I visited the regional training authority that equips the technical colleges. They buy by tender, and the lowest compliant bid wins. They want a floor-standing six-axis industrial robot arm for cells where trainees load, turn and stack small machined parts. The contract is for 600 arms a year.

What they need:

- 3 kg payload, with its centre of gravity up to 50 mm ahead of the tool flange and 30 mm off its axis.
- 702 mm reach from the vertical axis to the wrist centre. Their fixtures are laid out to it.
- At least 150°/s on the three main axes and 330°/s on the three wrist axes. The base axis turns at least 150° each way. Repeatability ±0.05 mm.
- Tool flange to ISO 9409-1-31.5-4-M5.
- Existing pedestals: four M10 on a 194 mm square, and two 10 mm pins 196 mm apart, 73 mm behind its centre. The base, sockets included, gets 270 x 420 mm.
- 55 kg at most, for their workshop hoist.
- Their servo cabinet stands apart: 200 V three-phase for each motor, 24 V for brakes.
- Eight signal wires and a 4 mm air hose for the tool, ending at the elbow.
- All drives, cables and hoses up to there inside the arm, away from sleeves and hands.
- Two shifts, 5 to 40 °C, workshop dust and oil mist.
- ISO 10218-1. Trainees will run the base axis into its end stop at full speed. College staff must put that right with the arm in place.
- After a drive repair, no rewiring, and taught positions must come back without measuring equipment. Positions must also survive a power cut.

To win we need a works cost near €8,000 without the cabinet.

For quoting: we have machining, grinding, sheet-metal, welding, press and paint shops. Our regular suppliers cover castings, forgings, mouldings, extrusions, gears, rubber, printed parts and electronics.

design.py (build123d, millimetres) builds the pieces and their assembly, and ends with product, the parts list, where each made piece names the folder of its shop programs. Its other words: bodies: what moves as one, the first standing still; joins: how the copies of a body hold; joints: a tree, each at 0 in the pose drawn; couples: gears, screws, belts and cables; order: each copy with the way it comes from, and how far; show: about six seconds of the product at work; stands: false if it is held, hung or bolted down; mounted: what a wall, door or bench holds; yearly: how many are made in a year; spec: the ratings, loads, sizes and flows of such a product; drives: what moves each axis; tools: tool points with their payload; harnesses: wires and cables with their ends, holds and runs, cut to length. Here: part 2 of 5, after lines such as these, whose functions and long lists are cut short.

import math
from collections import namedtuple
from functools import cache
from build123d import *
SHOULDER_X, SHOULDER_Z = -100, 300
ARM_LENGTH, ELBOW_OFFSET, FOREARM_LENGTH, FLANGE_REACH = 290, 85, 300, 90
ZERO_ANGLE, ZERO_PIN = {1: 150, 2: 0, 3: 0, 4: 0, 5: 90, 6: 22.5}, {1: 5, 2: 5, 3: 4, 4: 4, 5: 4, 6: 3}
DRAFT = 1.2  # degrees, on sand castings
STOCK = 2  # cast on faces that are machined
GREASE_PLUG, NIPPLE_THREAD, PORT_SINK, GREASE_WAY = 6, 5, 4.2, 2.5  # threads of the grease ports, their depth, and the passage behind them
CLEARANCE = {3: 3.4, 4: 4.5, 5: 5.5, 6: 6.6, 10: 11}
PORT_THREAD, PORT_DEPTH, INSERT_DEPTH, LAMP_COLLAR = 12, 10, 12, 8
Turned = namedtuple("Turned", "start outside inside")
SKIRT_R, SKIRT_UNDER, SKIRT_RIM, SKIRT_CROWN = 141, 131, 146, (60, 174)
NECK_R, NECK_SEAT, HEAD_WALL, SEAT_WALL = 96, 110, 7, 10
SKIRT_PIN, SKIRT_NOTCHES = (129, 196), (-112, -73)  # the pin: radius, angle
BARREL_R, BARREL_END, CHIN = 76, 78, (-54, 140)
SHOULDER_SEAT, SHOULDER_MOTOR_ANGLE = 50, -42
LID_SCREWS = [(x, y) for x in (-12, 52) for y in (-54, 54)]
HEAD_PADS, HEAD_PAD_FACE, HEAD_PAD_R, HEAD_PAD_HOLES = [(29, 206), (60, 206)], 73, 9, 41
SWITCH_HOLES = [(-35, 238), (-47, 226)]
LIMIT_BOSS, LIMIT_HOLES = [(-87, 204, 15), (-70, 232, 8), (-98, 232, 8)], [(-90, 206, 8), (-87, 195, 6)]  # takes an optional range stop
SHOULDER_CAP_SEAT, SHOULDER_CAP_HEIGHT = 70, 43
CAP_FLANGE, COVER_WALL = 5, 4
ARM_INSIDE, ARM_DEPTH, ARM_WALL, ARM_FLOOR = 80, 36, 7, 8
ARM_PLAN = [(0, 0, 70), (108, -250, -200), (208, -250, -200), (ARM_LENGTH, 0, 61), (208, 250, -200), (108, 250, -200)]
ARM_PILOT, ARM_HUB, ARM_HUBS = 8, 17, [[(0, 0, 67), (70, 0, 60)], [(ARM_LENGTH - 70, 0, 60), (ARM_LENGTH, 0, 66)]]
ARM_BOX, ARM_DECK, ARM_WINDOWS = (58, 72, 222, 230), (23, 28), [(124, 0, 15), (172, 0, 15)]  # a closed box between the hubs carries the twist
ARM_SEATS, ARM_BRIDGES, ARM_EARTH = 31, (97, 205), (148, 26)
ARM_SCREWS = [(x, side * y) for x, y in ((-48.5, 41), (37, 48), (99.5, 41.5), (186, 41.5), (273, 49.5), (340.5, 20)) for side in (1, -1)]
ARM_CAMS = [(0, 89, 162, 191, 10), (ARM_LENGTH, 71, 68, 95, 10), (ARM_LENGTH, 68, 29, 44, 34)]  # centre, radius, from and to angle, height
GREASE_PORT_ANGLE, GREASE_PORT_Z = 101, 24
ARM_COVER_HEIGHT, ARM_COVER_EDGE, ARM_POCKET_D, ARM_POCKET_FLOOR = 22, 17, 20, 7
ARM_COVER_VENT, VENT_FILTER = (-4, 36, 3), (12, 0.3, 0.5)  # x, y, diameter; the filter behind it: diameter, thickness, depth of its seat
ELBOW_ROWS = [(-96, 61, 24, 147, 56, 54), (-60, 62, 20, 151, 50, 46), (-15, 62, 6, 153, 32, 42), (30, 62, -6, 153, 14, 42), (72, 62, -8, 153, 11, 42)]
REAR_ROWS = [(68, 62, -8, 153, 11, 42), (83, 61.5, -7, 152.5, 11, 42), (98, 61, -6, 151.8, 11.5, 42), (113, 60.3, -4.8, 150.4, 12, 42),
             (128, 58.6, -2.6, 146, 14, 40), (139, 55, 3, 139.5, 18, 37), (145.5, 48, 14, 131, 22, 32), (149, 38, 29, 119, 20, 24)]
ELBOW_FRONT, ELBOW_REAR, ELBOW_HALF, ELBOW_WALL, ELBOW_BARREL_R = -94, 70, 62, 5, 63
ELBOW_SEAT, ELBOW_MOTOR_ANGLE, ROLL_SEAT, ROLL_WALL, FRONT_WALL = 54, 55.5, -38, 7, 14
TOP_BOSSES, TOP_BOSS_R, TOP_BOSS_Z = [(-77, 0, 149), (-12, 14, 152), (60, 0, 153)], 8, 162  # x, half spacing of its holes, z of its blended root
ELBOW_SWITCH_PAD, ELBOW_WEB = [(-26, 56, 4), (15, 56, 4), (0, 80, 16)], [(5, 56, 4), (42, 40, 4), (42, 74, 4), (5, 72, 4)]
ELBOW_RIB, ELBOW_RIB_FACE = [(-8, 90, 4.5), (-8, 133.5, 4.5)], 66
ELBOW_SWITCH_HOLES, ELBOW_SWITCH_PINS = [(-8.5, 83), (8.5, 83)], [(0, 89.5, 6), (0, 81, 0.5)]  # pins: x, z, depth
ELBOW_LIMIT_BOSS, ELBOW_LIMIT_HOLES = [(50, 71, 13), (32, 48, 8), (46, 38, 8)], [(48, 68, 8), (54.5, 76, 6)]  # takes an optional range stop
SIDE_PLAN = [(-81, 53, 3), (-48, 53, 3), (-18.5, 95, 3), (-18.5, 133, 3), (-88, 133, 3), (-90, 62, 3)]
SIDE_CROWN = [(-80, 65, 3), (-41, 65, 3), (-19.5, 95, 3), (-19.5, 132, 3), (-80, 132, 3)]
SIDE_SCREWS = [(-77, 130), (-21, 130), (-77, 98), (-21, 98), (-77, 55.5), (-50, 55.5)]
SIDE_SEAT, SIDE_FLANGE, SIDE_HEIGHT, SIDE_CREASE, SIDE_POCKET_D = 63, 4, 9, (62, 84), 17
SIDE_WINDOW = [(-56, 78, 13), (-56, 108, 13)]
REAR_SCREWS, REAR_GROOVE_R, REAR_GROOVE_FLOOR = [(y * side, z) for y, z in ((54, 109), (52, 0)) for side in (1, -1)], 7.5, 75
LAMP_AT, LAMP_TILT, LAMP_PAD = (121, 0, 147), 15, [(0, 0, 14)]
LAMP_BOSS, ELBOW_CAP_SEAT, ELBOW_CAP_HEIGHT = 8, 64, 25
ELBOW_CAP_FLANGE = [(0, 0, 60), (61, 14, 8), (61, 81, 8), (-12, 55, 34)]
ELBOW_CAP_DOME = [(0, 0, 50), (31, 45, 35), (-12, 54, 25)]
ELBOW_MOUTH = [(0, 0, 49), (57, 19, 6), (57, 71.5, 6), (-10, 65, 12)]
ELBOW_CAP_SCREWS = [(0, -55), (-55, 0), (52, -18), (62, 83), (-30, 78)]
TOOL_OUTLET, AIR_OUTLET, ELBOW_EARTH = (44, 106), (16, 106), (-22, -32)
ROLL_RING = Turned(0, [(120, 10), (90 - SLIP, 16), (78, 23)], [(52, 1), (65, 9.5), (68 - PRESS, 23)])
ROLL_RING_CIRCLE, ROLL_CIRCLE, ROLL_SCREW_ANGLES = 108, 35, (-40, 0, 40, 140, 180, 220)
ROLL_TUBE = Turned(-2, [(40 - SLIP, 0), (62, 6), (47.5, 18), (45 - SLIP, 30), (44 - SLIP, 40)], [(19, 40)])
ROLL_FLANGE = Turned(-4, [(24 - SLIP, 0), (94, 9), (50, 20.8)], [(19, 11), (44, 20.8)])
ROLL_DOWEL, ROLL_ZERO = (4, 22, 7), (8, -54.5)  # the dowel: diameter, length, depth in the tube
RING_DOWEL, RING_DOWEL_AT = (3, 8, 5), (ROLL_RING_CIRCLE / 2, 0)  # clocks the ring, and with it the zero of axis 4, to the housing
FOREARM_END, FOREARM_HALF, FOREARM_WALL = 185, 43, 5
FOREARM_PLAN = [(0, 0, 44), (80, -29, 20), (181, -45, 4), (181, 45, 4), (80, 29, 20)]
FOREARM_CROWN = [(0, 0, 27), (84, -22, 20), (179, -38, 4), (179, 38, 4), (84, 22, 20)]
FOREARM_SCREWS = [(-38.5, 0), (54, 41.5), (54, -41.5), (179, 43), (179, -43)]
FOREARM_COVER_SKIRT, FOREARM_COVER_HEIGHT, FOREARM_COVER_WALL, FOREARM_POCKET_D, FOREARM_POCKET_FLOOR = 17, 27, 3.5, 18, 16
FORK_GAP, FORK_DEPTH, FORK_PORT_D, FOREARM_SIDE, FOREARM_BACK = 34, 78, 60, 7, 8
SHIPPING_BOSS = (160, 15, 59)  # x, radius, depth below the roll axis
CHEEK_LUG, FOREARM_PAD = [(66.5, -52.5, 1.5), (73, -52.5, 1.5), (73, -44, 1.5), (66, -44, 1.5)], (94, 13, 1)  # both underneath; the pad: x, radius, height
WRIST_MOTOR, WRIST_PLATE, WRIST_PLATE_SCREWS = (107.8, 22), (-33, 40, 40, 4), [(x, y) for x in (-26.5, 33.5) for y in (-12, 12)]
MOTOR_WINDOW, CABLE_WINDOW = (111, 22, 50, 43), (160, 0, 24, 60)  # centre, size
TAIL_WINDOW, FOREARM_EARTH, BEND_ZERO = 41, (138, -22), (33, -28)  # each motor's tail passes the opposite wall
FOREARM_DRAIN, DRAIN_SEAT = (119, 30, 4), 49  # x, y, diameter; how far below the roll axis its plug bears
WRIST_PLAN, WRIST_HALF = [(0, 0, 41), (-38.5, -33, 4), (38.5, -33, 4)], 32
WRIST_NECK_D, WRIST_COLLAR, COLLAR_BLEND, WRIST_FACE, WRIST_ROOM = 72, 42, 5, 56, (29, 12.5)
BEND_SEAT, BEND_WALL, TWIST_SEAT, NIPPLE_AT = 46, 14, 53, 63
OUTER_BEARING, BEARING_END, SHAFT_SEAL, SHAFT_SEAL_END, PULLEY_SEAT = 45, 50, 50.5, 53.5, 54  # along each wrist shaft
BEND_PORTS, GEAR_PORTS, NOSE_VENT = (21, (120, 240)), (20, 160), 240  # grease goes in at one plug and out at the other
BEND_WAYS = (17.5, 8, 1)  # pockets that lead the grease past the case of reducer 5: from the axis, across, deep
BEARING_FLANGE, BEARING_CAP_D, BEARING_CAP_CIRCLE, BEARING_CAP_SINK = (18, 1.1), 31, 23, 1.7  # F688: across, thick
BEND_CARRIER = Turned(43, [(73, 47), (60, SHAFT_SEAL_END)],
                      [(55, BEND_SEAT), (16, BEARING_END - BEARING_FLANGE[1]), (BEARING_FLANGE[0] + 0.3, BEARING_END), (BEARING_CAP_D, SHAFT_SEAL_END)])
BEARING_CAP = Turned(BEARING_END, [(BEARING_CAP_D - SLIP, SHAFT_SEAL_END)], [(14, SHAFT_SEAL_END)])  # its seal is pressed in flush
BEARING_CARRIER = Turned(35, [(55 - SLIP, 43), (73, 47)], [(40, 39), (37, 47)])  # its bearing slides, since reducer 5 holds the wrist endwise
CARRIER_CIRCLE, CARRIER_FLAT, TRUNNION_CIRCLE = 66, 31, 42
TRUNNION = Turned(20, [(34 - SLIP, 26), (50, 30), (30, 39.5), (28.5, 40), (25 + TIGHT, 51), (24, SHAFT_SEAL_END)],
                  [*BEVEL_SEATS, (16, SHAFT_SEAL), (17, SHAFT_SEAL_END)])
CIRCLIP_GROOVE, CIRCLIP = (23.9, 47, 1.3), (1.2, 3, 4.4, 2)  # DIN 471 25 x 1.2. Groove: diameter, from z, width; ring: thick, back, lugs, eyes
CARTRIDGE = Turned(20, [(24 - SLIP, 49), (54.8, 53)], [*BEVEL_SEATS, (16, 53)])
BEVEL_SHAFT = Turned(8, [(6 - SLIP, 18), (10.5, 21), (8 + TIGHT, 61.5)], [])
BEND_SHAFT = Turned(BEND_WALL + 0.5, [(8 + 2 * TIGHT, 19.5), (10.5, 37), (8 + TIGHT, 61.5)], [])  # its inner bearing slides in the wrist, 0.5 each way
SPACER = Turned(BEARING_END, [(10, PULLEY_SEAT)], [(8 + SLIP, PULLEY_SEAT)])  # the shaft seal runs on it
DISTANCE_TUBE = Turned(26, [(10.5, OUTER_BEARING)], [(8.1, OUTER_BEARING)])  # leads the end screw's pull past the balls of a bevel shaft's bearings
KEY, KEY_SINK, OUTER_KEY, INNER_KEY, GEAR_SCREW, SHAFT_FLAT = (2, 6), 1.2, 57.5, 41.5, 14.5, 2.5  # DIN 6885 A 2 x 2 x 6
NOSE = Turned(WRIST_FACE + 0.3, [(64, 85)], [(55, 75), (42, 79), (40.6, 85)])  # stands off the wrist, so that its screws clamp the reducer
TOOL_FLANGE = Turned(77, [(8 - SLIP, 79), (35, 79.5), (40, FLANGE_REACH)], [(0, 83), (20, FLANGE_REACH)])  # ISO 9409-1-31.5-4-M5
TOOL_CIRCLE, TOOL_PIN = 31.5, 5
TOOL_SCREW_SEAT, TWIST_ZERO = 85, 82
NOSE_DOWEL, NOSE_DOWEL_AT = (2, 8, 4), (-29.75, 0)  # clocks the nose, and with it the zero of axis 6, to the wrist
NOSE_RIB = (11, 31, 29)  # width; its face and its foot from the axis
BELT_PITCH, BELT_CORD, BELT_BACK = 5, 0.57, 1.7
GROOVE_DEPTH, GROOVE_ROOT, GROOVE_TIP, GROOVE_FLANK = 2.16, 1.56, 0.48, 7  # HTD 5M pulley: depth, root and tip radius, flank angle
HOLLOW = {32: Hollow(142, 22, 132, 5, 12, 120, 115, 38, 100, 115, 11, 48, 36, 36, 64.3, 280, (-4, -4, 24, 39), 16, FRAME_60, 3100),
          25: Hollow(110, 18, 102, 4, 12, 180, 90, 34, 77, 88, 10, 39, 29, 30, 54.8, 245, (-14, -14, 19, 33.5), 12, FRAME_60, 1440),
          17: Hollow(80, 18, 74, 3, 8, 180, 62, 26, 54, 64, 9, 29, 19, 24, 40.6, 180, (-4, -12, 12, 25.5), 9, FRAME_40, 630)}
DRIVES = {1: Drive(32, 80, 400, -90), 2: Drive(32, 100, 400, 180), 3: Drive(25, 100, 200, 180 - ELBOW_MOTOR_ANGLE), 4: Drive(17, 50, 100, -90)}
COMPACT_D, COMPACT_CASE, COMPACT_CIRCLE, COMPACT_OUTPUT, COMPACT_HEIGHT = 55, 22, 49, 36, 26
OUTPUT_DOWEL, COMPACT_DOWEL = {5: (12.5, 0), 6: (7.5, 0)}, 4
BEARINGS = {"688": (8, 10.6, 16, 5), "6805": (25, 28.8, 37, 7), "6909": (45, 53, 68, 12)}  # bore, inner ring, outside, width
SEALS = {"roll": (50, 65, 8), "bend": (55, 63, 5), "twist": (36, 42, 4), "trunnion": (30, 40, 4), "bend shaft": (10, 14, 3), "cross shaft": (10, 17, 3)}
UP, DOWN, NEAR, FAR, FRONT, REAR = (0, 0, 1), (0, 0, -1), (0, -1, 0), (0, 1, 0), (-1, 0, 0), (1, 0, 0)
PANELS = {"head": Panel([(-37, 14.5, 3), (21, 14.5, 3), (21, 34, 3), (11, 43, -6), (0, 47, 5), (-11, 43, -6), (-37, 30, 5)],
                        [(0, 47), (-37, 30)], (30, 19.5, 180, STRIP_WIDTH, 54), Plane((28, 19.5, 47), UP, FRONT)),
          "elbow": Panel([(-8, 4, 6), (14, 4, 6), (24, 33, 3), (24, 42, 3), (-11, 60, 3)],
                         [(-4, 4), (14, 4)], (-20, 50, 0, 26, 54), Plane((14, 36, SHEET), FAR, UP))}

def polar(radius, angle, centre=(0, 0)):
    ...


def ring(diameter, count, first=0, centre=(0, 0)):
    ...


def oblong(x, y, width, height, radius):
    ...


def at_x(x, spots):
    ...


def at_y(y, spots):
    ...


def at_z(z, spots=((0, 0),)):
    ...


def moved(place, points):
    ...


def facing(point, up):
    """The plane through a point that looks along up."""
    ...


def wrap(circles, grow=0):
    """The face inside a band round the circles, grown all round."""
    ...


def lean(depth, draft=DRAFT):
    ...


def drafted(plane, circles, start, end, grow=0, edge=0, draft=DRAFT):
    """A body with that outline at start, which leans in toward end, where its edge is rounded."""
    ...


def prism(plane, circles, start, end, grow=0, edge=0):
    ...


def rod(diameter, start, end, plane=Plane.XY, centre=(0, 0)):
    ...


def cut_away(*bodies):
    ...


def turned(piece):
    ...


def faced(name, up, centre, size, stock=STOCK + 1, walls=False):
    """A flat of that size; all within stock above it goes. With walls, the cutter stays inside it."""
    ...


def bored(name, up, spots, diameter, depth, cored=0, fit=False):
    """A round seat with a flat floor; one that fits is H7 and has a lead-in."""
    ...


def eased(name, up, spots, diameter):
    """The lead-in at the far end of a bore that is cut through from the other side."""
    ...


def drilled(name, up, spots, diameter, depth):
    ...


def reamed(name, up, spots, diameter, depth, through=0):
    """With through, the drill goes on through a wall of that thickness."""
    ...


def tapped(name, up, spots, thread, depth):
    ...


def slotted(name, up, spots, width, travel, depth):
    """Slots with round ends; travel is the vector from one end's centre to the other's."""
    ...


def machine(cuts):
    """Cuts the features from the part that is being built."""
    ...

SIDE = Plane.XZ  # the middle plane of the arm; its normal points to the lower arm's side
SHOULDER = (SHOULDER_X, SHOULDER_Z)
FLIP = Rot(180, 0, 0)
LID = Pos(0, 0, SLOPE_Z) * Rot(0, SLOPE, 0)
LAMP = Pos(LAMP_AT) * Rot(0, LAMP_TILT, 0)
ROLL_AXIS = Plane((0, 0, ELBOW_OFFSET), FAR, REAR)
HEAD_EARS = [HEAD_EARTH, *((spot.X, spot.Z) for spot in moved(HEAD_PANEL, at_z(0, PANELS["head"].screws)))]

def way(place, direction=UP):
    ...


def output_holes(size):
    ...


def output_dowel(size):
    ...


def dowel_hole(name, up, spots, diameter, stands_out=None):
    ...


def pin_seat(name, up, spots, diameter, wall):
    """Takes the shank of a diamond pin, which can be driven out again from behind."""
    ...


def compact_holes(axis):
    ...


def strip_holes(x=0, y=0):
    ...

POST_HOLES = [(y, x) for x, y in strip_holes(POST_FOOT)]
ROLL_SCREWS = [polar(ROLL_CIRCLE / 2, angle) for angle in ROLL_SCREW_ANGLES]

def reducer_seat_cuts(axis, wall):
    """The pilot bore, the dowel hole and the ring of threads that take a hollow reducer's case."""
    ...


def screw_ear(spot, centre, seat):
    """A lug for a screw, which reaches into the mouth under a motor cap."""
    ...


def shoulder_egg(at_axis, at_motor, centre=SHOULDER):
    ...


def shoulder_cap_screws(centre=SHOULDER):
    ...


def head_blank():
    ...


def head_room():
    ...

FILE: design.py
def head_cuts():
    unit = HOLLOW[32]
    pad_holes = [(x, z + end * HEAD_PAD_HOLES / 2) for x, z in HEAD_PADS for end in (-1, 1)]
    return [faced("reducer 1 seat", DOWN, (0, 0, NECK_SEAT), (2 * NECK_R + 2, 2 * NECK_R + 2), 5),
            *reducer_seat_cuts(1, SEAT_WALL),
            reamed("axis 1 zero pin", DOWN, at_z(SKIRT_UNDER - 1, [polar(*SKIRT_PIN)]), ZERO_PIN[1], 22),
            drilled("match marks", DOWN, at_z(SKIRT_UNDER - 1, [polar(SKIRT_R - 1, angle) for angle in SKIRT_NOTCHES]), 5, 6),
            faced("barrel rim and pads", NEAR, (SHOULDER_X + 3, -BARREL_END, SHOULDER_Z - 18), (200, 194)),
            bored("reducer 2 well", NEAR, at_y(-BARREL_END, [SHOULDER]), unit.d + 1, BARREL_END - SHOULDER_SEAT, unit.spigot - 6),
            *reducer_seat_cuts(2, SEAT_WALL),
            tapped("limit switch screws", NEAR, at_y(-BARREL_END, SWITCH_HOLES), 4, 8),
            tapped("user pad screws", NEAR, at_y(-HEAD_PAD_FACE, pad_holes), 5, 7),
            faced("cap seat", FAR, (SHOULDER_X + 17, SHOULDER_CAP_SEAT, SHOULDER_Z - 14), (176, 172)),
            tapped("cap screws", FAR, at_y(SHOULDER_CAP_SEAT, shoulder_cap_screws()), 4, 10.5),
            tapped("earth and plug panel screws", FAR, at_y(SHOULDER_CAP_SEAT, HEAD_EARS), 4, 9),
            faced("lid seat", way(LID), moved(LID, [(42, 0, 0)])[0], (134, 164), walls=True),
            tapped("lid screws", way(LID), moved(LID, at_z(0, LID_SCREWS)), 4, 10),
            *(drilled("range stop seat", NEAR, at_y(-BARREL_END, [hole]), hole[2], 9) for hole in LIMIT_HOLES)]


def make_head():
    with BuildPart() as head:
        add(head_blank())
        cut_away(head_room())
        machine(head_cuts())
    return head.part


def cap_blank(flange, dome, height):
    """A motor cap that lies on the middle plane and rises to the far side."""
    with BuildPart() as blank:
        add(drafted(SIDE, flange, STOCK, -CAP_FLANGE, edge=1))
        add(drafted(SIDE, dome, 0, -height, edge=8, draft=2))
        fillet(blank.edges(Select.NEW), 1.2)
    return blank.part


def cap_room(dome, height):
    return drafted(SIDE, dome, STOCK + 1, COVER_WALL - height, grow=-COVER_WALL, edge=4, draft=2)


def make_cap(flange, dome, height, screws):
    with BuildPart() as cap:
        add(cap_blank(flange, dome, height))
        cut_away(cap_room(dome, height))
        machine(cap_cuts(flange, screws))
    return cap.part


def cap_cuts(flange, screws):
    box = (SIDE * wrap(flange)).bounding_box()
    return [faced("joint face", NEAR, box.center(), (box.size.X + 2, box.size.Z + 2)),
            drilled("screws", NEAR, at_y(0, screws), CLEARANCE[4], CAP_FLANGE + 0.5)]


SHOULDER_CAP = (shoulder_egg(69, 55, (0, 0)), shoulder_egg(58.5, 44.5, (0, 0)), SHOULDER_CAP_HEIGHT, shoulder_cap_screws((0, 0)))


def make_shoulder_cap():
    return make_cap(*SHOULDER_CAP)


# ================================================================ lower arm
def arm_boss(x, y, radius):
    """The outline of a screw boss or pocket that runs out to the arm's edge."""
    outward = Vector(x - min(max(x, 0), ARM_LENGTH), y).normalized() * 16
    return [(x, y, radius), (x + outward.X, y + outward.Y, radius + 1)]


@cache
def lower_arm_blank():
    top, (start, _, _, end) = ARM_DEPTH + STOCK, ARM_BOX
    with BuildPart() as tray:
        add(drafted(Plane.XY, ARM_PLAN, top + 1, ARM_FLOOR, grow=1 - ARM_WALL, edge=3, draft=2))
        for hub in ARM_HUBS:
            cut_away(drafted(Plane.XY, hub, 0, ARM_HUB + STOCK, edge=2, draft=2))
        cut_away(drafted(Plane.XY, oblong((start + end) / 2, 0, end - start, 160, 4), 0, ARM_DECK[1], edge=2, draft=2))
        for x in ARM_BRIDGES:
            cut_away(drafted(Plane.XY, [(*spot, 6.5) for spot in strip_holes(x)], 0, ARM_SEATS + STOCK, draft=2))
        cut_away(drafted(Plane.XY, [(*ARM_EARTH, 7)], 0, ARM_SEATS + STOCK, draft=2))
        cut_away(*(drafted(Plane.XY, arm_boss(*spot, 6.5), 0, top + 2, draft=2) for spot in ARM_SCREWS))
    with BuildPart() as blank:
        add(drafted(Plane.XY, ARM_PLAN, -STOCK, top, grow=1.5))
        for x, radius, first, last, height in ARM_CAMS:
            with BuildSketch(Plane.XY.offset(-STOCK)):
                with BuildLine():
                    tip = CenterArc((x, 0), radius, first, last - first)
                    Polyline(tip @ 1, polar(50, last, (x, 0)), polar(50, first, (x, 0)), tip @ 0)
                make_face()
            extrude(amount=height + STOCK, taper=DRAFT)
        cut_away(tray.part)
    return blank.part


@cache
def lower_arm_room():
    _, first, last, _ = ARM_BOX
    with BuildPart() as room:
        with BuildSketch(Plane.XY.offset(ARM_FLOOR)) as plan:
            add(wrap(ARM_PLAN, 1 - ARM_WALL))
            with Locations(((first + last) / 2, 0)):
                Rectangle(last - first, 160, mode=Mode.INTERSECT)
            ends = plan.vertices().group_by(Axis.X)
            fillet(ends[0] + ends[-1], 6)
        extrude(amount=ARM_DECK[0] - ARM_FLOOR)
        fillet(room.edges().filter_by(Plane.XY), 3)
        for window in ARM_WINDOWS:
            add(prism(Plane.XY, [window], ARM_DECK[0] - 1, ARM_DECK[1] + 1))
    return room.part


def arm_zero_hole(axis):
    """From its hub, the place in the arm that faces the reamed hole in the reducer's dowelled case when the axis stands at its zero."""
    unit, case = HOLLOW[DRIVES[axis].size], {2: SHOULDER_MOTOR_ANGLE, 3: ELBOW_MOTOR_ANGLE}[axis]
    return polar(unit.circle / 2, case + unit.pin - 90 - ZERO_ANGLE[axis])


GREASE_PORT = facing((*polar(ARM_PLAN[0][2] + 1.2, GREASE_PORT_ANGLE), GREASE_PORT_Z), polar(1, GREASE_PORT_ANGLE))


def lower_arm_cuts():
    cuts = [faced("inner face", DOWN, (ARM_LENGTH / 2 - 9, 0, 0), (ARM_LENGTH + 164, 150))]
    hubs = ((0, 32, 2), (ARM_LENGTH, 25, 3))
    for x, size, axis in hubs:
        unit = HOLLOW[size]
        cuts += [bored(f"reducer {axis} output pilot", DOWN, [Vector(x, 0, 0)], unit.output, ARM_PILOT, fit=True),
                 bored("cable way", DOWN, [Vector(x, 0, ARM_PILOT)], unit.bore - 1.8, ARM_HUB - ARM_PILOT + 3),
                 drilled(f"reducer {axis} output screws", DOWN, moved(Pos(x, 0), at_z(ARM_PILOT, output_holes(size))), CLEARANCE[unit.screw], ARM_HUB - ARM_PILOT + 1),
                 pin_seat(f"reducer {axis} output pin", DOWN, moved(Pos(x, 0), at_z(ARM_PILOT, [output_dowel(size)])), unit.screw, ARM_HUB + STOCK - ARM_PILOT),
                 reamed(f"axis {axis} zero pin", DOWN, moved(Pos(x, 0), at_z(0, [arm_zero_hole(axis)])), ZERO_PIN[axis], ARM_DECK[1] + 1)]
    cuts.append(faced("cover seat", UP, (ARM_LENGTH / 2 - 4, 0, ARM_DEPTH), (ARM_LENGTH + 136, 146)))
    cuts += [bored("screw seats", UP, moved(Pos(x, 0), at_z(ARM_HUB + STOCK, output_holes(size))), 10, STOCK) for x, size, _ in hubs]
    cuts.append(bored("cable bridge and earth seats", UP, at_z(ARM_SEATS + STOCK, [ARM_EARTH, *((x, 0) for x in ARM_BRIDGES)]), 26, STOCK))
    return cuts + [tapped("cover screws", UP, at_z(ARM_DEPTH, ARM_SCREWS), 4, 11),
                   tapped("earth screw", UP, at_z(ARM_SEATS, [ARM_EARTH]), 4, 10),
                   tapped("cable bridge screws", UP, at_z(ARM_SEATS, [spot for x in ARM_BRIDGES for spot in strip_holes(x)]), 3, 10),
                   tapped("cable grease port", GREASE_PORT.z_dir, [GREASE_PORT.origin], 6, 10.5)]


def make_lower_arm():
    with BuildPart() as arm:
        add(lower_arm_blank())
        cut_away(lower_arm_room())
        machine(lower_arm_cuts())
    return arm.part


@cache
def arm_cover_room():
    with BuildPart() as room:
        add(drafted(Plane.XY, ARM_PLAN, -STOCK - 1, ARM_COVER_HEIGHT - COVER_WALL, grow=-COVER_WALL, edge=ARM_COVER_EDGE - COVER_WALL, draft=5))
        cut_away(*(drafted(Plane.XY, arm_boss(*spot, ARM_POCKET_D / 2 + COVER_WALL), ARM_COVER_HEIGHT, -STOCK - 2, draft=2) for spot in ARM_SCREWS))
    return room.part


@cache
def arm_cover_blank():
    with BuildPart() as blank:
        add(drafted(Plane.XY, ARM_PLAN, -STOCK, ARM_COVER_HEIGHT, edge=ARM_COVER_EDGE, draft=5))
        cut_away(*(drafted(Plane.XY, arm_boss(*spot, ARM_POCKET_D / 2), ARM_COVER_HEIGHT + 1, ARM_POCKET_FLOOR, grow=0.5, edge=2, draft=4) for spot in ARM_SCREWS))
    return blank.part


def arm_cover_cuts():
    return [faced("joint face", DOWN, (ARM_LENGTH / 2 - 4, 0, 0), (ARM_LENGTH + 136, 144)),
            drilled("screws", DOWN, at_z(0, ARM_SCREWS), CLEARANCE[4], ARM_POCKET_FLOOR + 0.5),
            bored("vent filter seat", DOWN, at_z(ARM_COVER_HEIGHT - COVER_WALL, [ARM_COVER_VENT]), VENT_FILTER[0] + 2, VENT_FILTER[2]),
            drilled("vent", DOWN, at_z(0, [ARM_COVER_VENT]), ARM_COVER_VENT[2], ARM_COVER_HEIGHT + 0.5)]


def make_arm_cover():
    with BuildPart() as cover:
        add(arm_cover_blank())
        cut_away(arm_cover_room())
        machine(arm_cover_cuts())
    return cover.part


# ================================================================ elbow
def elbow_section(row, wall=0):
    """A section across the roll axis; top and bottom are crowned, for draft."""
    x, half, bottom, top, low, high = row
    under, over = bottom + low + lean(half - low, 2), top - high - lean(half - high, 2)
    circles = [(low - half, under, low), (0, bottom + low, low), (half - low, under, low), (half - high, over, high), (0, top - high, high), (high - half, over, high)]
    return Plane.YZ.offset(x) * wrap(circles, -wall)


def elbow_loft(rows, wall=0):
    with BuildPart() as body:
        loft([elbow_section(row, wall) for row in rows])
    return body.part


def top_boss_holes():
    return [(x, y) for x, half, _ in TOP_BOSSES for y in sorted({-half, half})]


@cache
def elbow_blank():
    barrel = [(0, 0, ELBOW_BARREL_R)]
    with BuildPart() as blank:
        add(drafted(SIDE, barrel, 0, BARREL_END + STOCK, grow=1))
        add(drafted(SIDE, barrel, 0, -ELBOW_HALF - 1, grow=1, edge=2))
        add(elbow_loft(ELBOW_ROWS))
        add(drafted(SIDE, SIDE_PLAN, 20, SIDE_SEAT + STOCK, grow=1.5))
        add(drafted(SIDE, ELBOW_RIB, 20, ELBOW_RIB_FACE, grow=0.9, edge=1.5))
        for outline in (ELBOW_SWITCH_PAD, ELBOW_WEB, ELBOW_LIMIT_BOSS):
            add(drafted(SIDE, outline, ELBOW_HALF - 4, BARREL_END + STOCK, grow=0.5))
        add(drafted(SIDE, ELBOW_CAP_FLANGE, -30, -ELBOW_CAP_SEAT - STOCK, grow=0.8))
        add(drafted(SIDE, [(*AIR_OUTLET, 11), (*TOOL_OUTLET, 11)], 4 - ELBOW_HALF, -ELBOW_CAP_SEAT - STOCK))
        for x, half, root in TOP_BOSSES:
            outline = [(x, -half, TOP_BOSS_R), (x + 0.6, 0, TOP_BOSS_R), (x, half, TOP_BOSS_R), (x - 0.6, 0, TOP_BOSS_R)] if half else [(x, 0, TOP_BOSS_R)]
            add(drafted(Plane.XY, outline, TOP_BOSS_Z - 20, TOP_BOSS_Z + STOCK, grow=1.5, draft=4))
            add(drafted(Plane.XY, outline, root - 4, root + 2.5, grow=6.6, draft=45))
    return blank.part


@cache
def elbow_room():
    lift, roll, inner = HOLLOW[25], HOLLOW[17], ELBOW_SEAT - SEAT_WALL + 2
    with BuildPart() as room:
        add(elbow_loft(ELBOW_ROWS, ELBOW_WALL))
        cut_away(rod(200, ELBOW_FRONT - 5, ELBOW_FRONT + FRONT_WALL, ROLL_AXIS), rod(200, ROLL_SEAT - STOCK, ROLL_SEAT + ROLL_WALL, ROLL_AXIS))
        cut_away(rod(2 * ELBOW_BARREL_R, inner, BARREL_END, SIDE))
        cut_away(prism(SIDE, SIDE_PLAN, SIDE_SEAT - 11, BARREL_END))
        cut_away(*(prism(Plane.YZ, [(y, z, 6), (1.2 * y, z - 3, 9)], ELBOW_REAR - 16, ELBOW_REAR + 5) for y, z in REAR_SCREWS))
        (left, height), (right, _) = PANELS["elbow"].screws
        cut_away(prism(Plane.YZ, [(left, height, 6), (left, -height, 7), (right, -height, 7), (right, height, 6)], ELBOW_REAR - 14, ELBOW_REAR + 5))
        add(rod(2 * ELBOW_BARREL_R - 14, ELBOW_WALL + 1 - ELBOW_HALF, inner, SIDE))
        add(rod(lift.spigot - 2 * STOCK - 1, 0, BARREL_END, SIDE))
        add(rod(lift.d - 2 * STOCK, ELBOW_SEAT + STOCK, BARREL_END + STOCK + 1, SIDE))
        add(rod(ROLL_RING.outside[1][0] - 2 * STOCK - 1, ELBOW_FRONT - STOCK - 3, ROLL_SEAT - STOCK, ROLL_AXIS))
        add(rod(roll.spigot - 2 * STOCK - 1, ROLL_SEAT - 5, 0, ROLL_AXIS))
        add(prism(SIDE, ELBOW_MOUTH, -ELBOW_CAP_SEAT - STOCK - 1, -30))
        cut_away(screw_ear(ELBOW_EARTH, (0, 0), ELBOW_CAP_SEAT))
        add(prism(SIDE, SIDE_WINDOW, 30, SIDE_SEAT + STOCK + 1))
    return room.part


def elbow_cuts():
    front_bore = round(ROLL_RING.outside[1][0])
    return [faced("barrel rim and pads", NEAR, (0, -BARREL_END, 16), (134, 164)),
            bored("reducer 3 well", NEAR, [Vector(0, -BARREL_END, 0)], HOLLOW[25].d + 1, BARREL_END - ELBOW_SEAT, HOLLOW[25].spigot - 6),
            *reducer_seat_cuts(3, SEAT_WALL - 2),
            tapped("limit switch screws", NEAR, at_y(-BARREL_END, ELBOW_SWITCH_HOLES), 4, 8),
            *(drilled("limit switch pin", NEAR, at_y(-BARREL_END, [pin]), 6, pin[2]) for pin in ELBOW_SWITCH_PINS),
            *(drilled("range stop seat", NEAR, at_y(-BARREL_END, [hole]), hole[2], 9) for hole in ELBOW_LIMIT_HOLES),
            tapped("side plate screws", NEAR, at_y(-SIDE_SEAT, SIDE_SCREWS), 4, 7.1),
            faced("cap seat", FAR, (4, ELBOW_CAP_SEAT, 28), (140, 184)),
            tapped("cap screws", FAR, at_y(ELBOW_CAP_SEAT, ELBOW_CAP_SCREWS), 4, 11.5),
            tapped("earth screw", FAR, at_y(ELBOW_CAP_SEAT, [ELBOW_EARTH]), 4, 9),
            tapped("tool socket and air union", FAR, at_y(ELBOW_CAP_SEAT, [TOOL_OUTLET, AIR_OUTLET]), PORT_THREAD, 10),
            faced("roll ring seat", FRONT, (ELBOW_FRONT, 0, ELBOW_OFFSET), (130, 130), 5),
            bored("roll ring pilot", FRONT, [Vector(ELBOW_FRONT, 0, ELBOW_OFFSET)], front_bore, FRONT_WALL + 1, front_bore - 5, fit=True),
            reamed("roll ring dowel", FRONT, [ROLL_AXIS.from_local_coords((*RING_DOWEL_AT, ELBOW_FRONT))], RING_DOWEL[0], RING_DOWEL[2]),
            bored("reducer 4 seat", FRONT, [Vector(ROLL_SEAT - STOCK, 0, ELBOW_OFFSET)], HOLLOW[17].d + 2, STOCK, HOLLOW[17].spigot - 6),
            *reducer_seat_cuts(4, ROLL_WALL),
            faced("rear cover seat", REAR, (ELBOW_REAR, 0, 72), (132, 166), 5),
            tapped("rear cover and plug panel screws", REAR, at_x(ELBOW_REAR, REAR_SCREWS + PANELS["elbow"].screws), 4, 9),
            faced("top bosses", UP, (-8, 0, TOP_BOSS_Z), (160, 48), 4),
            tapped("user screws", UP, at_z(TOP_BOSS_Z, top_boss_holes()), 6, 7),
            tapped("roll ring screws", FRONT, at_x(ELBOW_FRONT, ring(ROLL_RING_CIRCLE, 8, 22.5, (0, ELBOW_OFFSET))), 4, 8)]


def make_elbow_housing():
    with BuildPart() as housing:
        add(elbow_blank())
        cut_away(elbow_room())
        cut_away(prism(SIDE, SIDE_PLAN, SIDE_SEAT, SIDE_SEAT + STOCK + 1, grow=2))
        machine(elbow_cuts())
    return housing.part


def rear_groove(y, z, start, grow=0):
    """The relief that a driver follows to one of the rear cover's screws."""
    mouth = (1.5 * y, z, REAR_GROOVE_R + 1) if z > ELBOW_OFFSET else (1.5 * y, z - 24, REAR_GROOVE_R + 24)
    return drafted(Plane.YZ, [(y, z, REAR_GROOVE_R), mouth], start, REAR_ROWS[-1][0] + 2, grow=grow, draft=-DRAFT)


@cache
def rear_cover_room():
    inner = [(x - shift, *rest) for (x, *rest), shift in zip(REAR_ROWS, (0.5, 0.5, 0.5, 0.7, 1.2, 2.2, 3.4, COVER_WALL))]
    with BuildPart() as room:
        add(elbow_loft(inner, COVER_WALL))
        cut_away(*(rear_groove(y, z, ELBOW_REAR - 5, COVER_WALL) for y, z in REAR_SCREWS))
        cut_away(rod(PORT_THREAD + 2 * COVER_WALL, -LAMP_BOSS, 0, Plane(LAMP)))
    return room.part


@cache
def rear_cover_blank():
    with BuildPart() as blank:
        add(elbow_loft(REAR_ROWS))
        add(drafted(Plane(LAMP), LAMP_PAD, -10, STOCK, grow=4, draft=20))
        cut_away(*(rear_groove(y, z, REAR_GROOVE_FLOOR) for y, z in REAR_SCREWS))
    return blank.part


def rear_cover_cuts():
    return [faced("joint face", FRONT, (ELBOW_REAR, 0, 72), (128, 166)),
            drilled("screws", FRONT, at_x(ELBOW_REAR, REAR_SCREWS), CLEARANCE[4], REAR_GROOVE_FLOOR - ELBOW_REAR + 0.5),
            bored("lamp seat", way(LAMP), moved(LAMP, at_z(3)), 31, 3),
            tapped("lamp", way(LAMP), [LAMP.position], PORT_THREAD, LAMP_BOSS + 2.5)]


def make_rear_cover():
    with BuildPart() as cover:
        add(rear_cover_blank())
        cut_away(rear_cover_room())
        machine(rear_cover_cuts())
    return cover.part


def side_plate_blank():
    foot, crease = SIDE_CREASE
    with BuildPart() as blank:
        add(drafted(Plane.XY, SIDE_CROWN, 0, SIDE_HEIGHT, edge=1.5, draft=5))
        split(bisect_by=facing((0, foot, SIDE_FLANGE + 0.5), (0, SIDE_FLANGE + 0.5 - SIDE_HEIGHT, crease - foot)), keep=Keep.BOTTOM)
        cut_away(*(drafted(Plane.XY, [(*spot, SIDE_POCKET_D / 2)], SIDE_HEIGHT + 1, -1, grow=0.5, draft=5) for spot in SIDE_SCREWS[:4]))
        add(drafted(Plane.XY, SIDE_PLAN, -STOCK, SIDE_FLANGE, draft=2))
    return blank.part


def side_plate_cuts():
    box = wrap(SIDE_PLAN).bounding_box()
    return [faced("joint face", DOWN, box.center(), (box.size.X + 2, box.size.Y + 2)),
            drilled("screws", DOWN, at_z(0, SIDE_SCREWS), CLEARANCE[4], SIDE_FLANGE + 0.5)]


def make_side_plate():
    with BuildPart() as plate:
        add(side_plate_blank())
        machine(side_plate_cuts())
    return plate.part


ELBOW_CAP = (ELBOW_CAP_FLANGE, ELBOW_CAP_DOME, ELBOW_CAP_HEIGHT, ELBOW_CAP_SCREWS)


def make_elbow_cap():
    return make_cap(*ELBOW_CAP)

# ================================================================ forearm
@cache
def forearm_blank():
    plan = [(x + STOCK if x > FORK_DEPTH * 2 else x, z, r) for x, z, r in FOREARM_PLAN]
    (x, radius, depth), (pad, pad_radius, pad_height) = SHIPPING_BOSS, FOREARM_PAD
    with BuildPart() as blank:
        add(drafted(SIDE, plan, 0, FOREARM_HALF + STOCK, grow=lean(FOREARM_HALF)))
        add(drafted(SIDE, plan, 0, FOREARM_HALF, grow=lean(FOREARM_HALF) + pad_height) & rod(2 * pad_radius, -depth, 0, centre=(pad, 0)))
        mirror(about=SIDE)
        add(drafted(SIDE, CHEEK_LUG, 0, FOREARM_HALF - 2, grow=lean(FOREARM_HALF), edge=1))
        add(drafted(Plane.XY, [(x, 0, radius)], 12 - depth, -depth - STOCK, grow=0.6, draft=3))
    return blank.part


@cache
def forearm_room():
    start, end, inner = FORK_DEPTH + FOREARM_WALL + 1, FOREARM_END - FOREARM_BACK, FOREARM_HALF - FOREARM_SIDE
    height = 2 * (FOREARM_PLAN[3][1] + FOREARM_PLAN[3][2] - FOREARM_WALL) + 1
    with BuildPart() as room:
        add(prism(SIDE, oblong((start + end) / 2, 0, end - start, height, 4), -inner, inner, edge=2.5))
        cut_away(*(rod(13, -FOREARM_HALF, FOREARM_HALF, SIDE, spot) for spot in FOREARM_SCREWS[3:]))
        add(prism(Plane.XY, oblong(FORK_DEPTH - 70, 0, 140, 2 * FORK_GAP, 2.5), -60, 60))
        add(rod(COMPACT_D - 2 * STOCK - 1, -FOREARM_HALF - STOCK - 1, FOREARM_HALF + STOCK + 1, SIDE))
        add(rod(FORK_PORT_D, FORK_DEPTH - 1, start + 1, Plane.YZ))
        for side in (SIDE, Plane(FLIP * SIDE.location)):
            for window in (MOTOR_WINDOW, CABLE_WINDOW):
                add(prism(side, oblong(*window, 3), inner - 4, FOREARM_HALF + STOCK + 1))
    return room.part


FOREARM_POST = facing((FOREARM_END - FOREARM_BACK, 0, 0), FRONT).location


def forearm_cuts():
    cuts = [bored("axis 5 bores, in line", NEAR, [Vector(0, -FOREARM_HALF, 0)], COMPACT_D, 2 * FOREARM_HALF + STOCK + 1, COMPACT_D - 6, fit=True),
            eased("axis 5 bore", FAR, [Vector(0, FOREARM_HALF, 0)], COMPACT_D),
            reamed("axis 5 zero pin", NEAR, at_y(-FOREARM_HALF, [BEND_ZERO]), ZERO_PIN[5], FOREARM_HALF - FORK_GAP + 1),
            tapped("earth screw", NEAR, at_y(-FOREARM_HALF, [FOREARM_EARTH]), 4, FOREARM_SIDE + 2)]
    for side in (SIDE.location, FLIP * SIDE.location):
        up, seat = way(side), side * Pos(0, 0, FOREARM_HALF)
        cuts += [faced("cover seat", up, moved(seat, [(72, 0, 0)])[0], (236, 104)),
                 bored("window for the other motor's tail", up, moved(seat, [(WRIST_MOTOR[0], -WRIST_MOTOR[1], 0)]), TAIL_WINDOW, FOREARM_SIDE + 1),
                 tapped("cover screws", up, moved(seat, at_z(0, FOREARM_SCREWS)), 4, 11.5),
                 tapped("carrier screws", up, moved(seat, at_z(0, ring(CARRIER_CIRCLE, 4, 45))), 3, 11),
                 tapped("motor plate screws", up, moved(seat * Pos(*WRIST_MOTOR), at_z(0, WRIST_PLATE_SCREWS)), 3, 8)]
    x, radius, depth = SHIPPING_BOSS
    return cuts + [faced("roll flange seat", REAR, (FOREARM_END, 0, 0), (94, 104), 5),
                   bored("roll flange pilot", REAR, [Vector(FOREARM_END, 0, 0)], round(ROLL_FLANGE.outside[0][0]), FOREARM_BACK + 1, fit=True),
                   drilled("roll screws", REAR, at_x(FOREARM_END, ROLL_SCREWS), CLEARANCE[5], FOREARM_BACK + 1),
                   dowel_hole("roll dowel", REAR, [Vector(FOREARM_END, 0, ROLL_CIRCLE / 2)], ROLL_DOWEL[0]),
                   bored("start of the zero hole", REAR, at_x(x + radius + 1, [ROLL_ZERO]), 6, 7),
                   reamed("axis 4 zero pin", REAR, at_x(x + radius - 6, [ROLL_ZERO]), ZERO_PIN[4], 2 * radius - 5),
                   tapped("cable post screws", REAR, moved(FOREARM_POST, at_z(-FOREARM_BACK, POST_HOLES)), 3, FOREARM_BACK + 1),
                   faced("shipping boss", DOWN, (x, 0, -depth), (2 * radius + 4, 2 * radius + 4), 4),
                   tapped("shipping bracket screw", DOWN, [Vector(x, 0, -depth)], 6, 7),
                   bored("drain plug seat", DOWN, at_z(-DRAIN_SEAT - 1, [FOREARM_DRAIN]), 9, 1),
                   drilled("drain", DOWN, at_z(-DRAIN_SEAT, [FOREARM_DRAIN]), FOREARM_DRAIN[2], FOREARM_WALL + 1)]


def make_forearm():
    with BuildPart() as forearm:
        add(forearm_blank())
        cut_away(forearm_room())
        machine(forearm_cuts())
    return forearm.part


def forearm_dome(wall=0):
    levels = ((FOREARM_PLAN, -STOCK - wall, 0), (FOREARM_PLAN, FOREARM_COVER_SKIRT - wall / 2, -0.7), (FOREARM_CROWN, FOREARM_COVER_HEIGHT - wall, 0))
    with BuildPart() as dome:
        loft([Pos(0, 0, z) * wrap([(x - wall, y - math.copysign(wall, y), r + wall) if r < 5 else (x, y, r) for x, y, r in plan], grow - wall)
              for plan, z, grow in levels], ruled=True)
    return dome.part


@cache
def forearm_cover_room():
    radius, floor, wall = FOREARM_POCKET_D / 2, FOREARM_POCKET_FLOOR, FOREARM_COVER_WALL
    with BuildPart() as room:
        add(forearm_dome(wall))
        cut_away(*(drafted(Plane.XY, [(*spot, radius + wall)], FOREARM_COVER_HEIGHT, floor - 4, grow=0.8, draft=4) for spot in FOREARM_SCREWS))
        cut_away(*(drafted(Plane.XY, [(*spot, 6)], floor, -STOCK - 5, draft=2) for spot in FOREARM_SCREWS))
    return room.part


@cache
def forearm_cover_blank():
    radius, floor = FOREARM_POCKET_D / 2, FOREARM_POCKET_FLOOR
    with BuildPart() as blank:
        add(forearm_dome())
        for x, y in FOREARM_SCREWS:
            outward = Vector((x > 2 * FORK_DEPTH) - (x < 0), (y > 0) - (y < 0)) * 12
            mouth = (x + outward.X, y + outward.Y, radius + (11 if x > 2 * FORK_DEPTH else 2))
            cut_away(drafted(Plane.XY, [(x, y, radius), mouth], FOREARM_COVER_HEIGHT + 1, floor, grow=0.5, edge=2, draft=4))
    return blank.part


def forearm_cover_cuts():
    return [faced("joint face", DOWN, (70, 0, 0), (234, 102)),
            drilled("screws", DOWN, at_z(0, FOREARM_SCREWS), CLEARANCE[4], FOREARM_POCKET_FLOOR + 0.5)]


def make_forearm_cover():
    with BuildPart() as cover:
        add(forearm_cover_blank())
        cut_away(forearm_cover_room())
        machine(forearm_cover_cuts())
    return cover.part


# ================================================================ wrist
@cache
def wrist_blank():
    with BuildPart() as blank:
        with BuildSketch(Plane.XZ) as neck:
            Polygon((0, -WRIST_FACE - STOCK), (WRIST_NECK_D / 2, -WRIST_FACE - STOCK), (WRIST_NECK_D / 2 + 1, -WRIST_COLLAR),
                    (WRIST_NECK_D / 2 - 1, 2 - WRIST_COLLAR), (WRIST_NECK_D / 2 - 1, -30), (0, -30), align=None)
            fillet(neck.vertices().sort_by(Axis.X)[-2:], COLLAR_BLEND)
        revolve(axis=Axis.Z)
        Box(200, 2 * (WRIST_HALF + STOCK), 200, mode=Mode.INTERSECT)
        for end in (WRIST_HALF + STOCK, -WRIST_HALF - STOCK):
            add(drafted(SIDE, WRIST_PLAN, 0, end, grow=lean(WRIST_HALF)))
    return blank.part


@cache
def wrist_room():
    radius, half = WRIST_ROOM
    with BuildPart() as room:
        add(prism(SIDE, [(0, 0, radius)], -half, half, edge=4))
        add(rod(TRUNNION.outside[0][0] - 2 * STOCK - 1, -WRIST_HALF - STOCK - 1, 0, SIDE))
        add(rod(CARTRIDGE.outside[0][0] - 2 * STOCK - 1, -WRIST_FACE - STOCK - 2, 0))
    return room.part


GEAR_PLUGS = [SIDE.location * facing(polar(WRIST_PLAN[0][2] + 0.7, angle), polar(1, angle)).location for angle in GEAR_PORTS]


def gear_port_cuts():
    return [tapped("grease port", way(port), [port.position], GREASE_PLUG, WRIST_PLAN[0][2] - WRIST_ROOM[0]) for port in GEAR_PLUGS]


def wrist_cuts():
    output, seal = BEND_SEAT - COMPACT_HEIGHT, SEALS["bend"]
    (spigot, shoulder), (flange, _) = TRUNNION.outside[:2]
    barrel, floor = CARTRIDGE.outside[0]
    return [faced("reducer side", NEAR, (0, -WRIST_HALF, -9), (96, 106)),
            bored("seal seat", NEAR, [Vector(0, -WRIST_HALF, 0)], seal[1], seal[2], fit=True),
            bored("reducer 5 well", NEAR, [Vector(0, seal[2] - WRIST_HALF, 0)], COMPACT_D + 2, WRIST_HALF - seal[2] - output - 3),
            bored("reducer 5 output pilot", NEAR, [Vector(0, -output - 3, 0)], COMPACT_OUTPUT, 3, fit=True),
            bored("sliding bearing seat", NEAR, [Vector(0, -output, 0)], BEARINGS["688"][2], output - BEND_WALL, fit=True),
            dowel_hole("reducer 5 output dowel", NEAR, at_y(-output, [OUTPUT_DOWEL[5]]), COMPACT_DOWEL),
            reamed("axis 5 zero pin", NEAR, at_y(-WRIST_HALF, [BEND_ZERO]), ZERO_PIN[5], 6),
            drilled("reducer 5 output screws", NEAR, at_y(-output, compact_holes(5)), CLEARANCE[3], 8),
            faced("trunnion side", FAR, (0, WRIST_HALF, -9), (96, 106)),
            bored("trunnion seat", FAR, [Vector(0, WRIST_HALF, 0)], flange + 2, WRIST_HALF - shoulder, spigot - 6),
            bored("trunnion pilot", FAR, [Vector(0, shoulder, 0)], round(spigot), shoulder - WRIST_ROOM[1] + 1, spigot - 6, fit=True),
            bored("screw seats", FAR, at_y(-WRIST_ROOM[1], compact_holes(5)), 6, BEND_WALL - WRIST_ROOM[1]),
            tapped("trunnion screws", FAR, at_y(shoulder, ring(TRUNNION_CIRCLE, 6)), 3, 8),
            faced("nose seat", DOWN, (0, 0, -WRIST_FACE), (76, 76), 5),
            bored("reducer 6 pilot", DOWN, at_z(-WRIST_FACE), COMPACT_D, WRIST_FACE - floor, barrel - 6, fit=True),
            bored("cartridge bore", DOWN, at_z(-floor), round(barrel), floor - 24, barrel - 6, fit=True),
            reamed("nose dowel", DOWN, at_z(-WRIST_FACE, [NOSE_DOWEL_AT]), NOSE_DOWEL[0], NOSE_DOWEL[2]),
            tapped("nose screws", DOWN, at_z(-floor, ring(COMPACT_CIRCLE, 6, 30)), 3, 9)]


def make_wrist_body():
    with BuildPart() as body:
        add(wrist_blank())
        cut_away(wrist_room())
        machine(wrist_cuts() + gear_port_cuts())
    return body.part


# ================================================================ turned pieces
def turned_piece(piece, cuts=()):
    with BuildPart() as part:
        add(turned(piece))
        machine(cuts)
    return part.part


def screw_ring(name, up, z, circle, count, thread, through, first=0):
    return drilled(name, up, at_z(z, ring(circle, count, first)), CLEARANCE[thread], through + 0.5)


def roll_ring_cuts():
    return [screw_ring("housing screws", DOWN, 0, ROLL_RING_CIRCLE, 8, 4, ROLL_RING.outside[0][1], 22.5),
            reamed("axis 4 zero pin", DOWN, at_z(0, [ROLL_ZERO]), ZERO_PIN[4], 6),
            reamed("housing dowel", DOWN, at_z(0, [RING_DOWEL_AT]), RING_DOWEL[0], ROLL_RING.outside[0][1] + 1)]


def make_roll_ring():
    return turned_piece(ROLL_RING, roll_ring_cuts())


def roll_tube_cuts():
    return [drilled("reducer 4 output screws", DOWN, at_z(0, output_holes(17)), CLEARANCE[3], ROLL_TUBE.outside[1][1] + 0.5),
            pin_seat("reducer 4 output pin", DOWN, at_z(0, [output_dowel(17)]), HOLLOW[17].screw, ROLL_TUBE.outside[1][1]),
            reamed("roll dowel", UP, [Vector(ROLL_CIRCLE / 2, 0, ROLL_TUBE.outside[-1][1])], ROLL_DOWEL[0], ROLL_DOWEL[2]),
            tapped("forearm screws", UP, at_z(ROLL_TUBE.outside[-1][1], [(y, x) for x, y in ROLL_SCREWS]), 5, 13)]


def make_roll_tube():
    return turned_piece(ROLL_TUBE, roll_tube_cuts())


def roll_flange_cuts():
    return [drilled("forearm screws", DOWN, at_z(0, ROLL_SCREWS), CLEARANCE[5], ROLL_FLANGE.inside[0][1] + 0.5),
            reamed("roll dowel", DOWN, [Vector(0, ROLL_CIRCLE / 2, 0)], ROLL_DOWEL[0], ROLL_FLANGE.inside[0][1] + 1)]


def make_roll_flange():
    return turned_piece(ROLL_FLANGE, roll_flange_cuts())


def carrier_cuts():
    return [screw_ring("cheek screws", UP, FOREARM_HALF + 4, CARRIER_CIRCLE, 4, 3, 4, 45),
            faced("flat that clears the cover's boss", FRONT, (-CARRIER_FLAT, 0, FOREARM_HALF + 2), (44, 8), 6)]


BEND_PLUGS = at_z(SHAFT_SEAL_END, [polar(BEND_PORTS[0], angle) for angle in BEND_PORTS[1]])
BEARING_CAP_SCREWS = ring(BEARING_CAP_CIRCLE, 3, 60)


def bend_carrier_cuts():
    top, holes, (radius, *pocket) = BEND_CARRIER.outside[-1][1], ring(COMPACT_CIRCLE, 6, 30), BEND_WAYS
    return [bored("screw heads", UP, at_z(top, holes), 6, 3.2), drilled("reducer 5 screws", UP, at_z(top - 3.2, holes), CLEARANCE[3], 4.8),
            tapped("grease ports", UP, BEND_PLUGS, GREASE_PLUG, top - BEND_SEAT + 2.5),
            bored("grease ways", DOWN, at_z(BEND_SEAT, [polar(radius, angle) for angle in BEND_PORTS[1]]), *pocket),
            tapped("bearing cap screws", UP, at_z(BEARING_END, BEARING_CAP_SCREWS), 3, BEARING_END - BEND_SEAT + 1.5), *carrier_cuts()]


def make_bend_carrier():
    return turned_piece(BEND_CARRIER, bend_carrier_cuts())


def bearing_cap_cuts():
    seat = SHAFT_SEAL_END - BEARING_CAP_SINK
    return [bored("screw heads", UP, at_z(SHAFT_SEAL_END, BEARING_CAP_SCREWS), 6, BEARING_CAP_SINK),
            drilled("screws", UP, at_z(seat, BEARING_CAP_SCREWS), CLEARANCE[3], seat - BEARING_END + 0.5)]


def make_bearing_cap():
    return turned_piece(BEARING_CAP, bearing_cap_cuts())


def make_bearing_carrier():
    return turned_piece(BEARING_CARRIER, carrier_cuts())


def trunnion_cuts():
    return [screw_ring("wrist screws", UP, TRUNNION.outside[1][1], TRUNNION_CIRCLE, 6, 3, 4)]


def make_trunnion():
    root, start, width = CIRCLIP_GROOVE
    with BuildPart() as trunnion:
        add(turned(TRUNNION))
        with BuildSketch(Plane.XZ):
            with Locations((root / 2, start)):
                Rectangle(width, width, align=Align.MIN)
        revolve(axis=Axis.Z, mode=Mode.SUBTRACT)
        machine(trunnion_cuts())
    return trunnion.part


def cartridge_cuts():
    return [screw_ring("nose screws", UP, TWIST_SEAT, COMPACT_CIRCLE, 6, 3, 4, 30)]


def make_cartridge():
    return turned_piece(CARTRIDGE, cartridge_cuts())


def wrist_shaft_cuts(shaft, keys):
    diameter, end = shaft.outside[-1]
    return [slotted("keyseats", REAR, [Vector(diameter / 2, 0, z) for z in keys], KEY[0], (0, 0, KEY[1] - KEY[0]), KEY_SINK),
            tapped("end screw", UP, at_z(end), 3, 7.5)]


def bevel_shaft_cuts():
    return wrist_shaft_cuts(BEVEL_SHAFT, [OUTER_KEY]) + [faced("flat for the gear's set screw", REAR, (SHAFT_FLAT, 0, GEAR_SCREW), (16, 4), 0.5, walls=True)]


def make_bevel_shaft():
    return turned_piece(BEVEL_SHAFT, bevel_shaft_cuts())


def bend_shaft_cuts():
    return wrist_shaft_cuts(BEND_SHAFT, [INNER_KEY, OUTER_KEY])


def make_bend_shaft():
    return turned_piece(BEND_SHAFT, bend_shaft_cuts())


def make_spacer():
    return turned_piece(SPACER)


def make_distance_tube():
    return turned_piece(DISTANCE_TUBE)


NIPPLE = facing((NOSE_RIB[1], 0, NIPPLE_AT), REAR)
VENT = facing((*polar(NOSE.outside[0][0] / 2, NOSE_VENT), NIPPLE_AT), polar(1, NOSE_VENT))


def nose_cuts():
    end, holes, (rib, crest, foot) = NOSE.outside[0][1], ring(COMPACT_CIRCLE, 6, 30), NOSE_RIB
    return [bored("screw heads", UP, at_z(end, holes), 6, 3.5), drilled("nose screws", UP, at_z(end - 3.5, holes), CLEARANCE[3], 7),
            dowel_hole("wrist dowel", DOWN, at_z(NOSE.start, [NOSE_DOWEL_AT]), NOSE_DOWEL[0], NOSE_DOWEL[1] - NOSE_DOWEL[2]),
            faced("rib", REAR, (crest, 0, (NOSE.start + end) / 2), (20, 32), 1),
            *(faced("side of the rib", REAR, (foot, side * (rib + 14) / 2, (NOSE.start + end) / 2), (14, 46), crest - foot, walls=True) for side in (-1, 1)),
            tapped("grease nipple", REAR, [NIPPLE.origin], NIPPLE_THREAD, 5.5),
            reamed("axis 6 zero pin", REAR, [Vector(NIPPLE.origin.X, 0, TWIST_ZERO)], ZERO_PIN[6], 12),
            tapped("grease outlet", VENT.z_dir, [VENT.origin], GREASE_PLUG, 7)]


def make_nose():
    return turned_piece(NOSE, nose_cuts())


def tool_flange_cuts():  # ISO 9409-1-31.5-4-M5; the recess stays clear for the tool's spigot
    seat, floor, radial = TOOL_FLANGE.outside[0][1], TOOL_FLANGE.inside[0][1], -ZERO_ANGLE[6]
    return [bored("screw heads", UP, at_z(FLANGE_REACH, compact_holes(6)), 6, FLANGE_REACH - TOOL_SCREW_SEAT),
            drilled("reducer 6 output screws", UP, at_z(TOOL_SCREW_SEAT, compact_holes(6)), CLEARANCE[3], TOOL_SCREW_SEAT - seat + 0.5),
            reamed("reducer 6 output dowel", UP, at_z(floor, [OUTPUT_DOWEL[6]]), COMPACT_DOWEL, floor - seat + 1),
            tapped("tool screws", UP, at_z(FLANGE_REACH, ring(TOOL_CIRCLE, 4, 45)), 5, 13),
            reamed("tool pin", UP, at_z(FLANGE_REACH, ring(TOOL_CIRCLE, 1)), TOOL_PIN, 6),
            reamed("axis 6 zero pin", (*polar(1, radial), 0), at_z(TWIST_ZERO, [polar(TOOL_FLANGE.outside[-1][0] / 2, radial)]), ZERO_PIN[6], 4)]


def make_tool_flange():
    return turned_piece(TOOL_FLANGE, tool_flange_cuts())


# ================================================================ belt drives
def pitch_radius(teeth):
    return teeth * BELT_PITCH / math.tau


def tip_diameter(teeth):
    return round(2 * (pitch_radius(teeth) - BELT_CORD), 2)


def belt_middle(frame):
    """How far the belt's middle lies from the motor's face."""
    return frame.shoulder + frame.rim + frame.face / 2


def groove_flank(teeth):
    """One side of the groove that lies on +x: the centres of root and tip radius, the ends of the straight flank, and where the tip radius meets the rim."""
    rim, slant = tip_diameter(teeth) / 2, math.radians(GROOVE_FLANK)
    root = Vector(rim - GROOVE_DEPTH + GROOVE_ROOT, 0)
    along, out = Vector(polar(1, GROOVE_FLANK)), Vector(polar(1, GROOVE_FLANK + 90))
    length = math.sqrt((rim - GROOVE_TIP) ** 2 - (GROOVE_ROOT + GROOVE_TIP - root.X * math.sin(slant)) ** 2) - root.X * math.cos(slant)
    foot = root + out * GROOVE_ROOT
    tip = foot + along * length + out * GROOVE_TIP
    return root, tip, foot, foot + along * length, tip.normalized() * rim


def grooves(teeth, start, end):
    root, _, foot, shoulder, crest = groove_flank(teeth)
    with BuildSketch() as groove:
        with BuildLine():
            RadiusArc(root - (GROOVE_ROOT, 0), foot, GROOVE_ROOT)
            Line(foot, shoulder)
            RadiusArc(shoulder, crest, -GROOVE_TIP)
            Polyline(crest, crest + (1, 0), (crest.X + 1, 0))
            mirror(about=Plane.XZ)
        make_face()
    with BuildPart() as tool:
        with BuildSketch(Plane.XY.offset(start)):
            with PolarLocations(0, teeth):
                add(groove.sketch)
        extrude(amount=end - start)
    return tool.part


def keyway(width, reach, start, end):
    return Solid.make_box(reach, width, end - start, Plane((0, -width / 2, start)))


def motor_pulley_blank(frame):
    tip, length = tip_diameter(frame.teeth), frame.rim + frame.face
    return Turned(0, [(round(tip) + 5, frame.rim), (tip, length)], [(frame.shaft, length)])


def make_motor_pulley(frame):
    length = frame.rim + frame.face
    with BuildPart() as pulley:
        add(turned(motor_pulley_blank(frame)))
        cut_away(grooves(frame.teeth, frame.rim, length), keyway(frame.key[0], frame.key[1] + 0.2, 0, length))
    return pulley.part
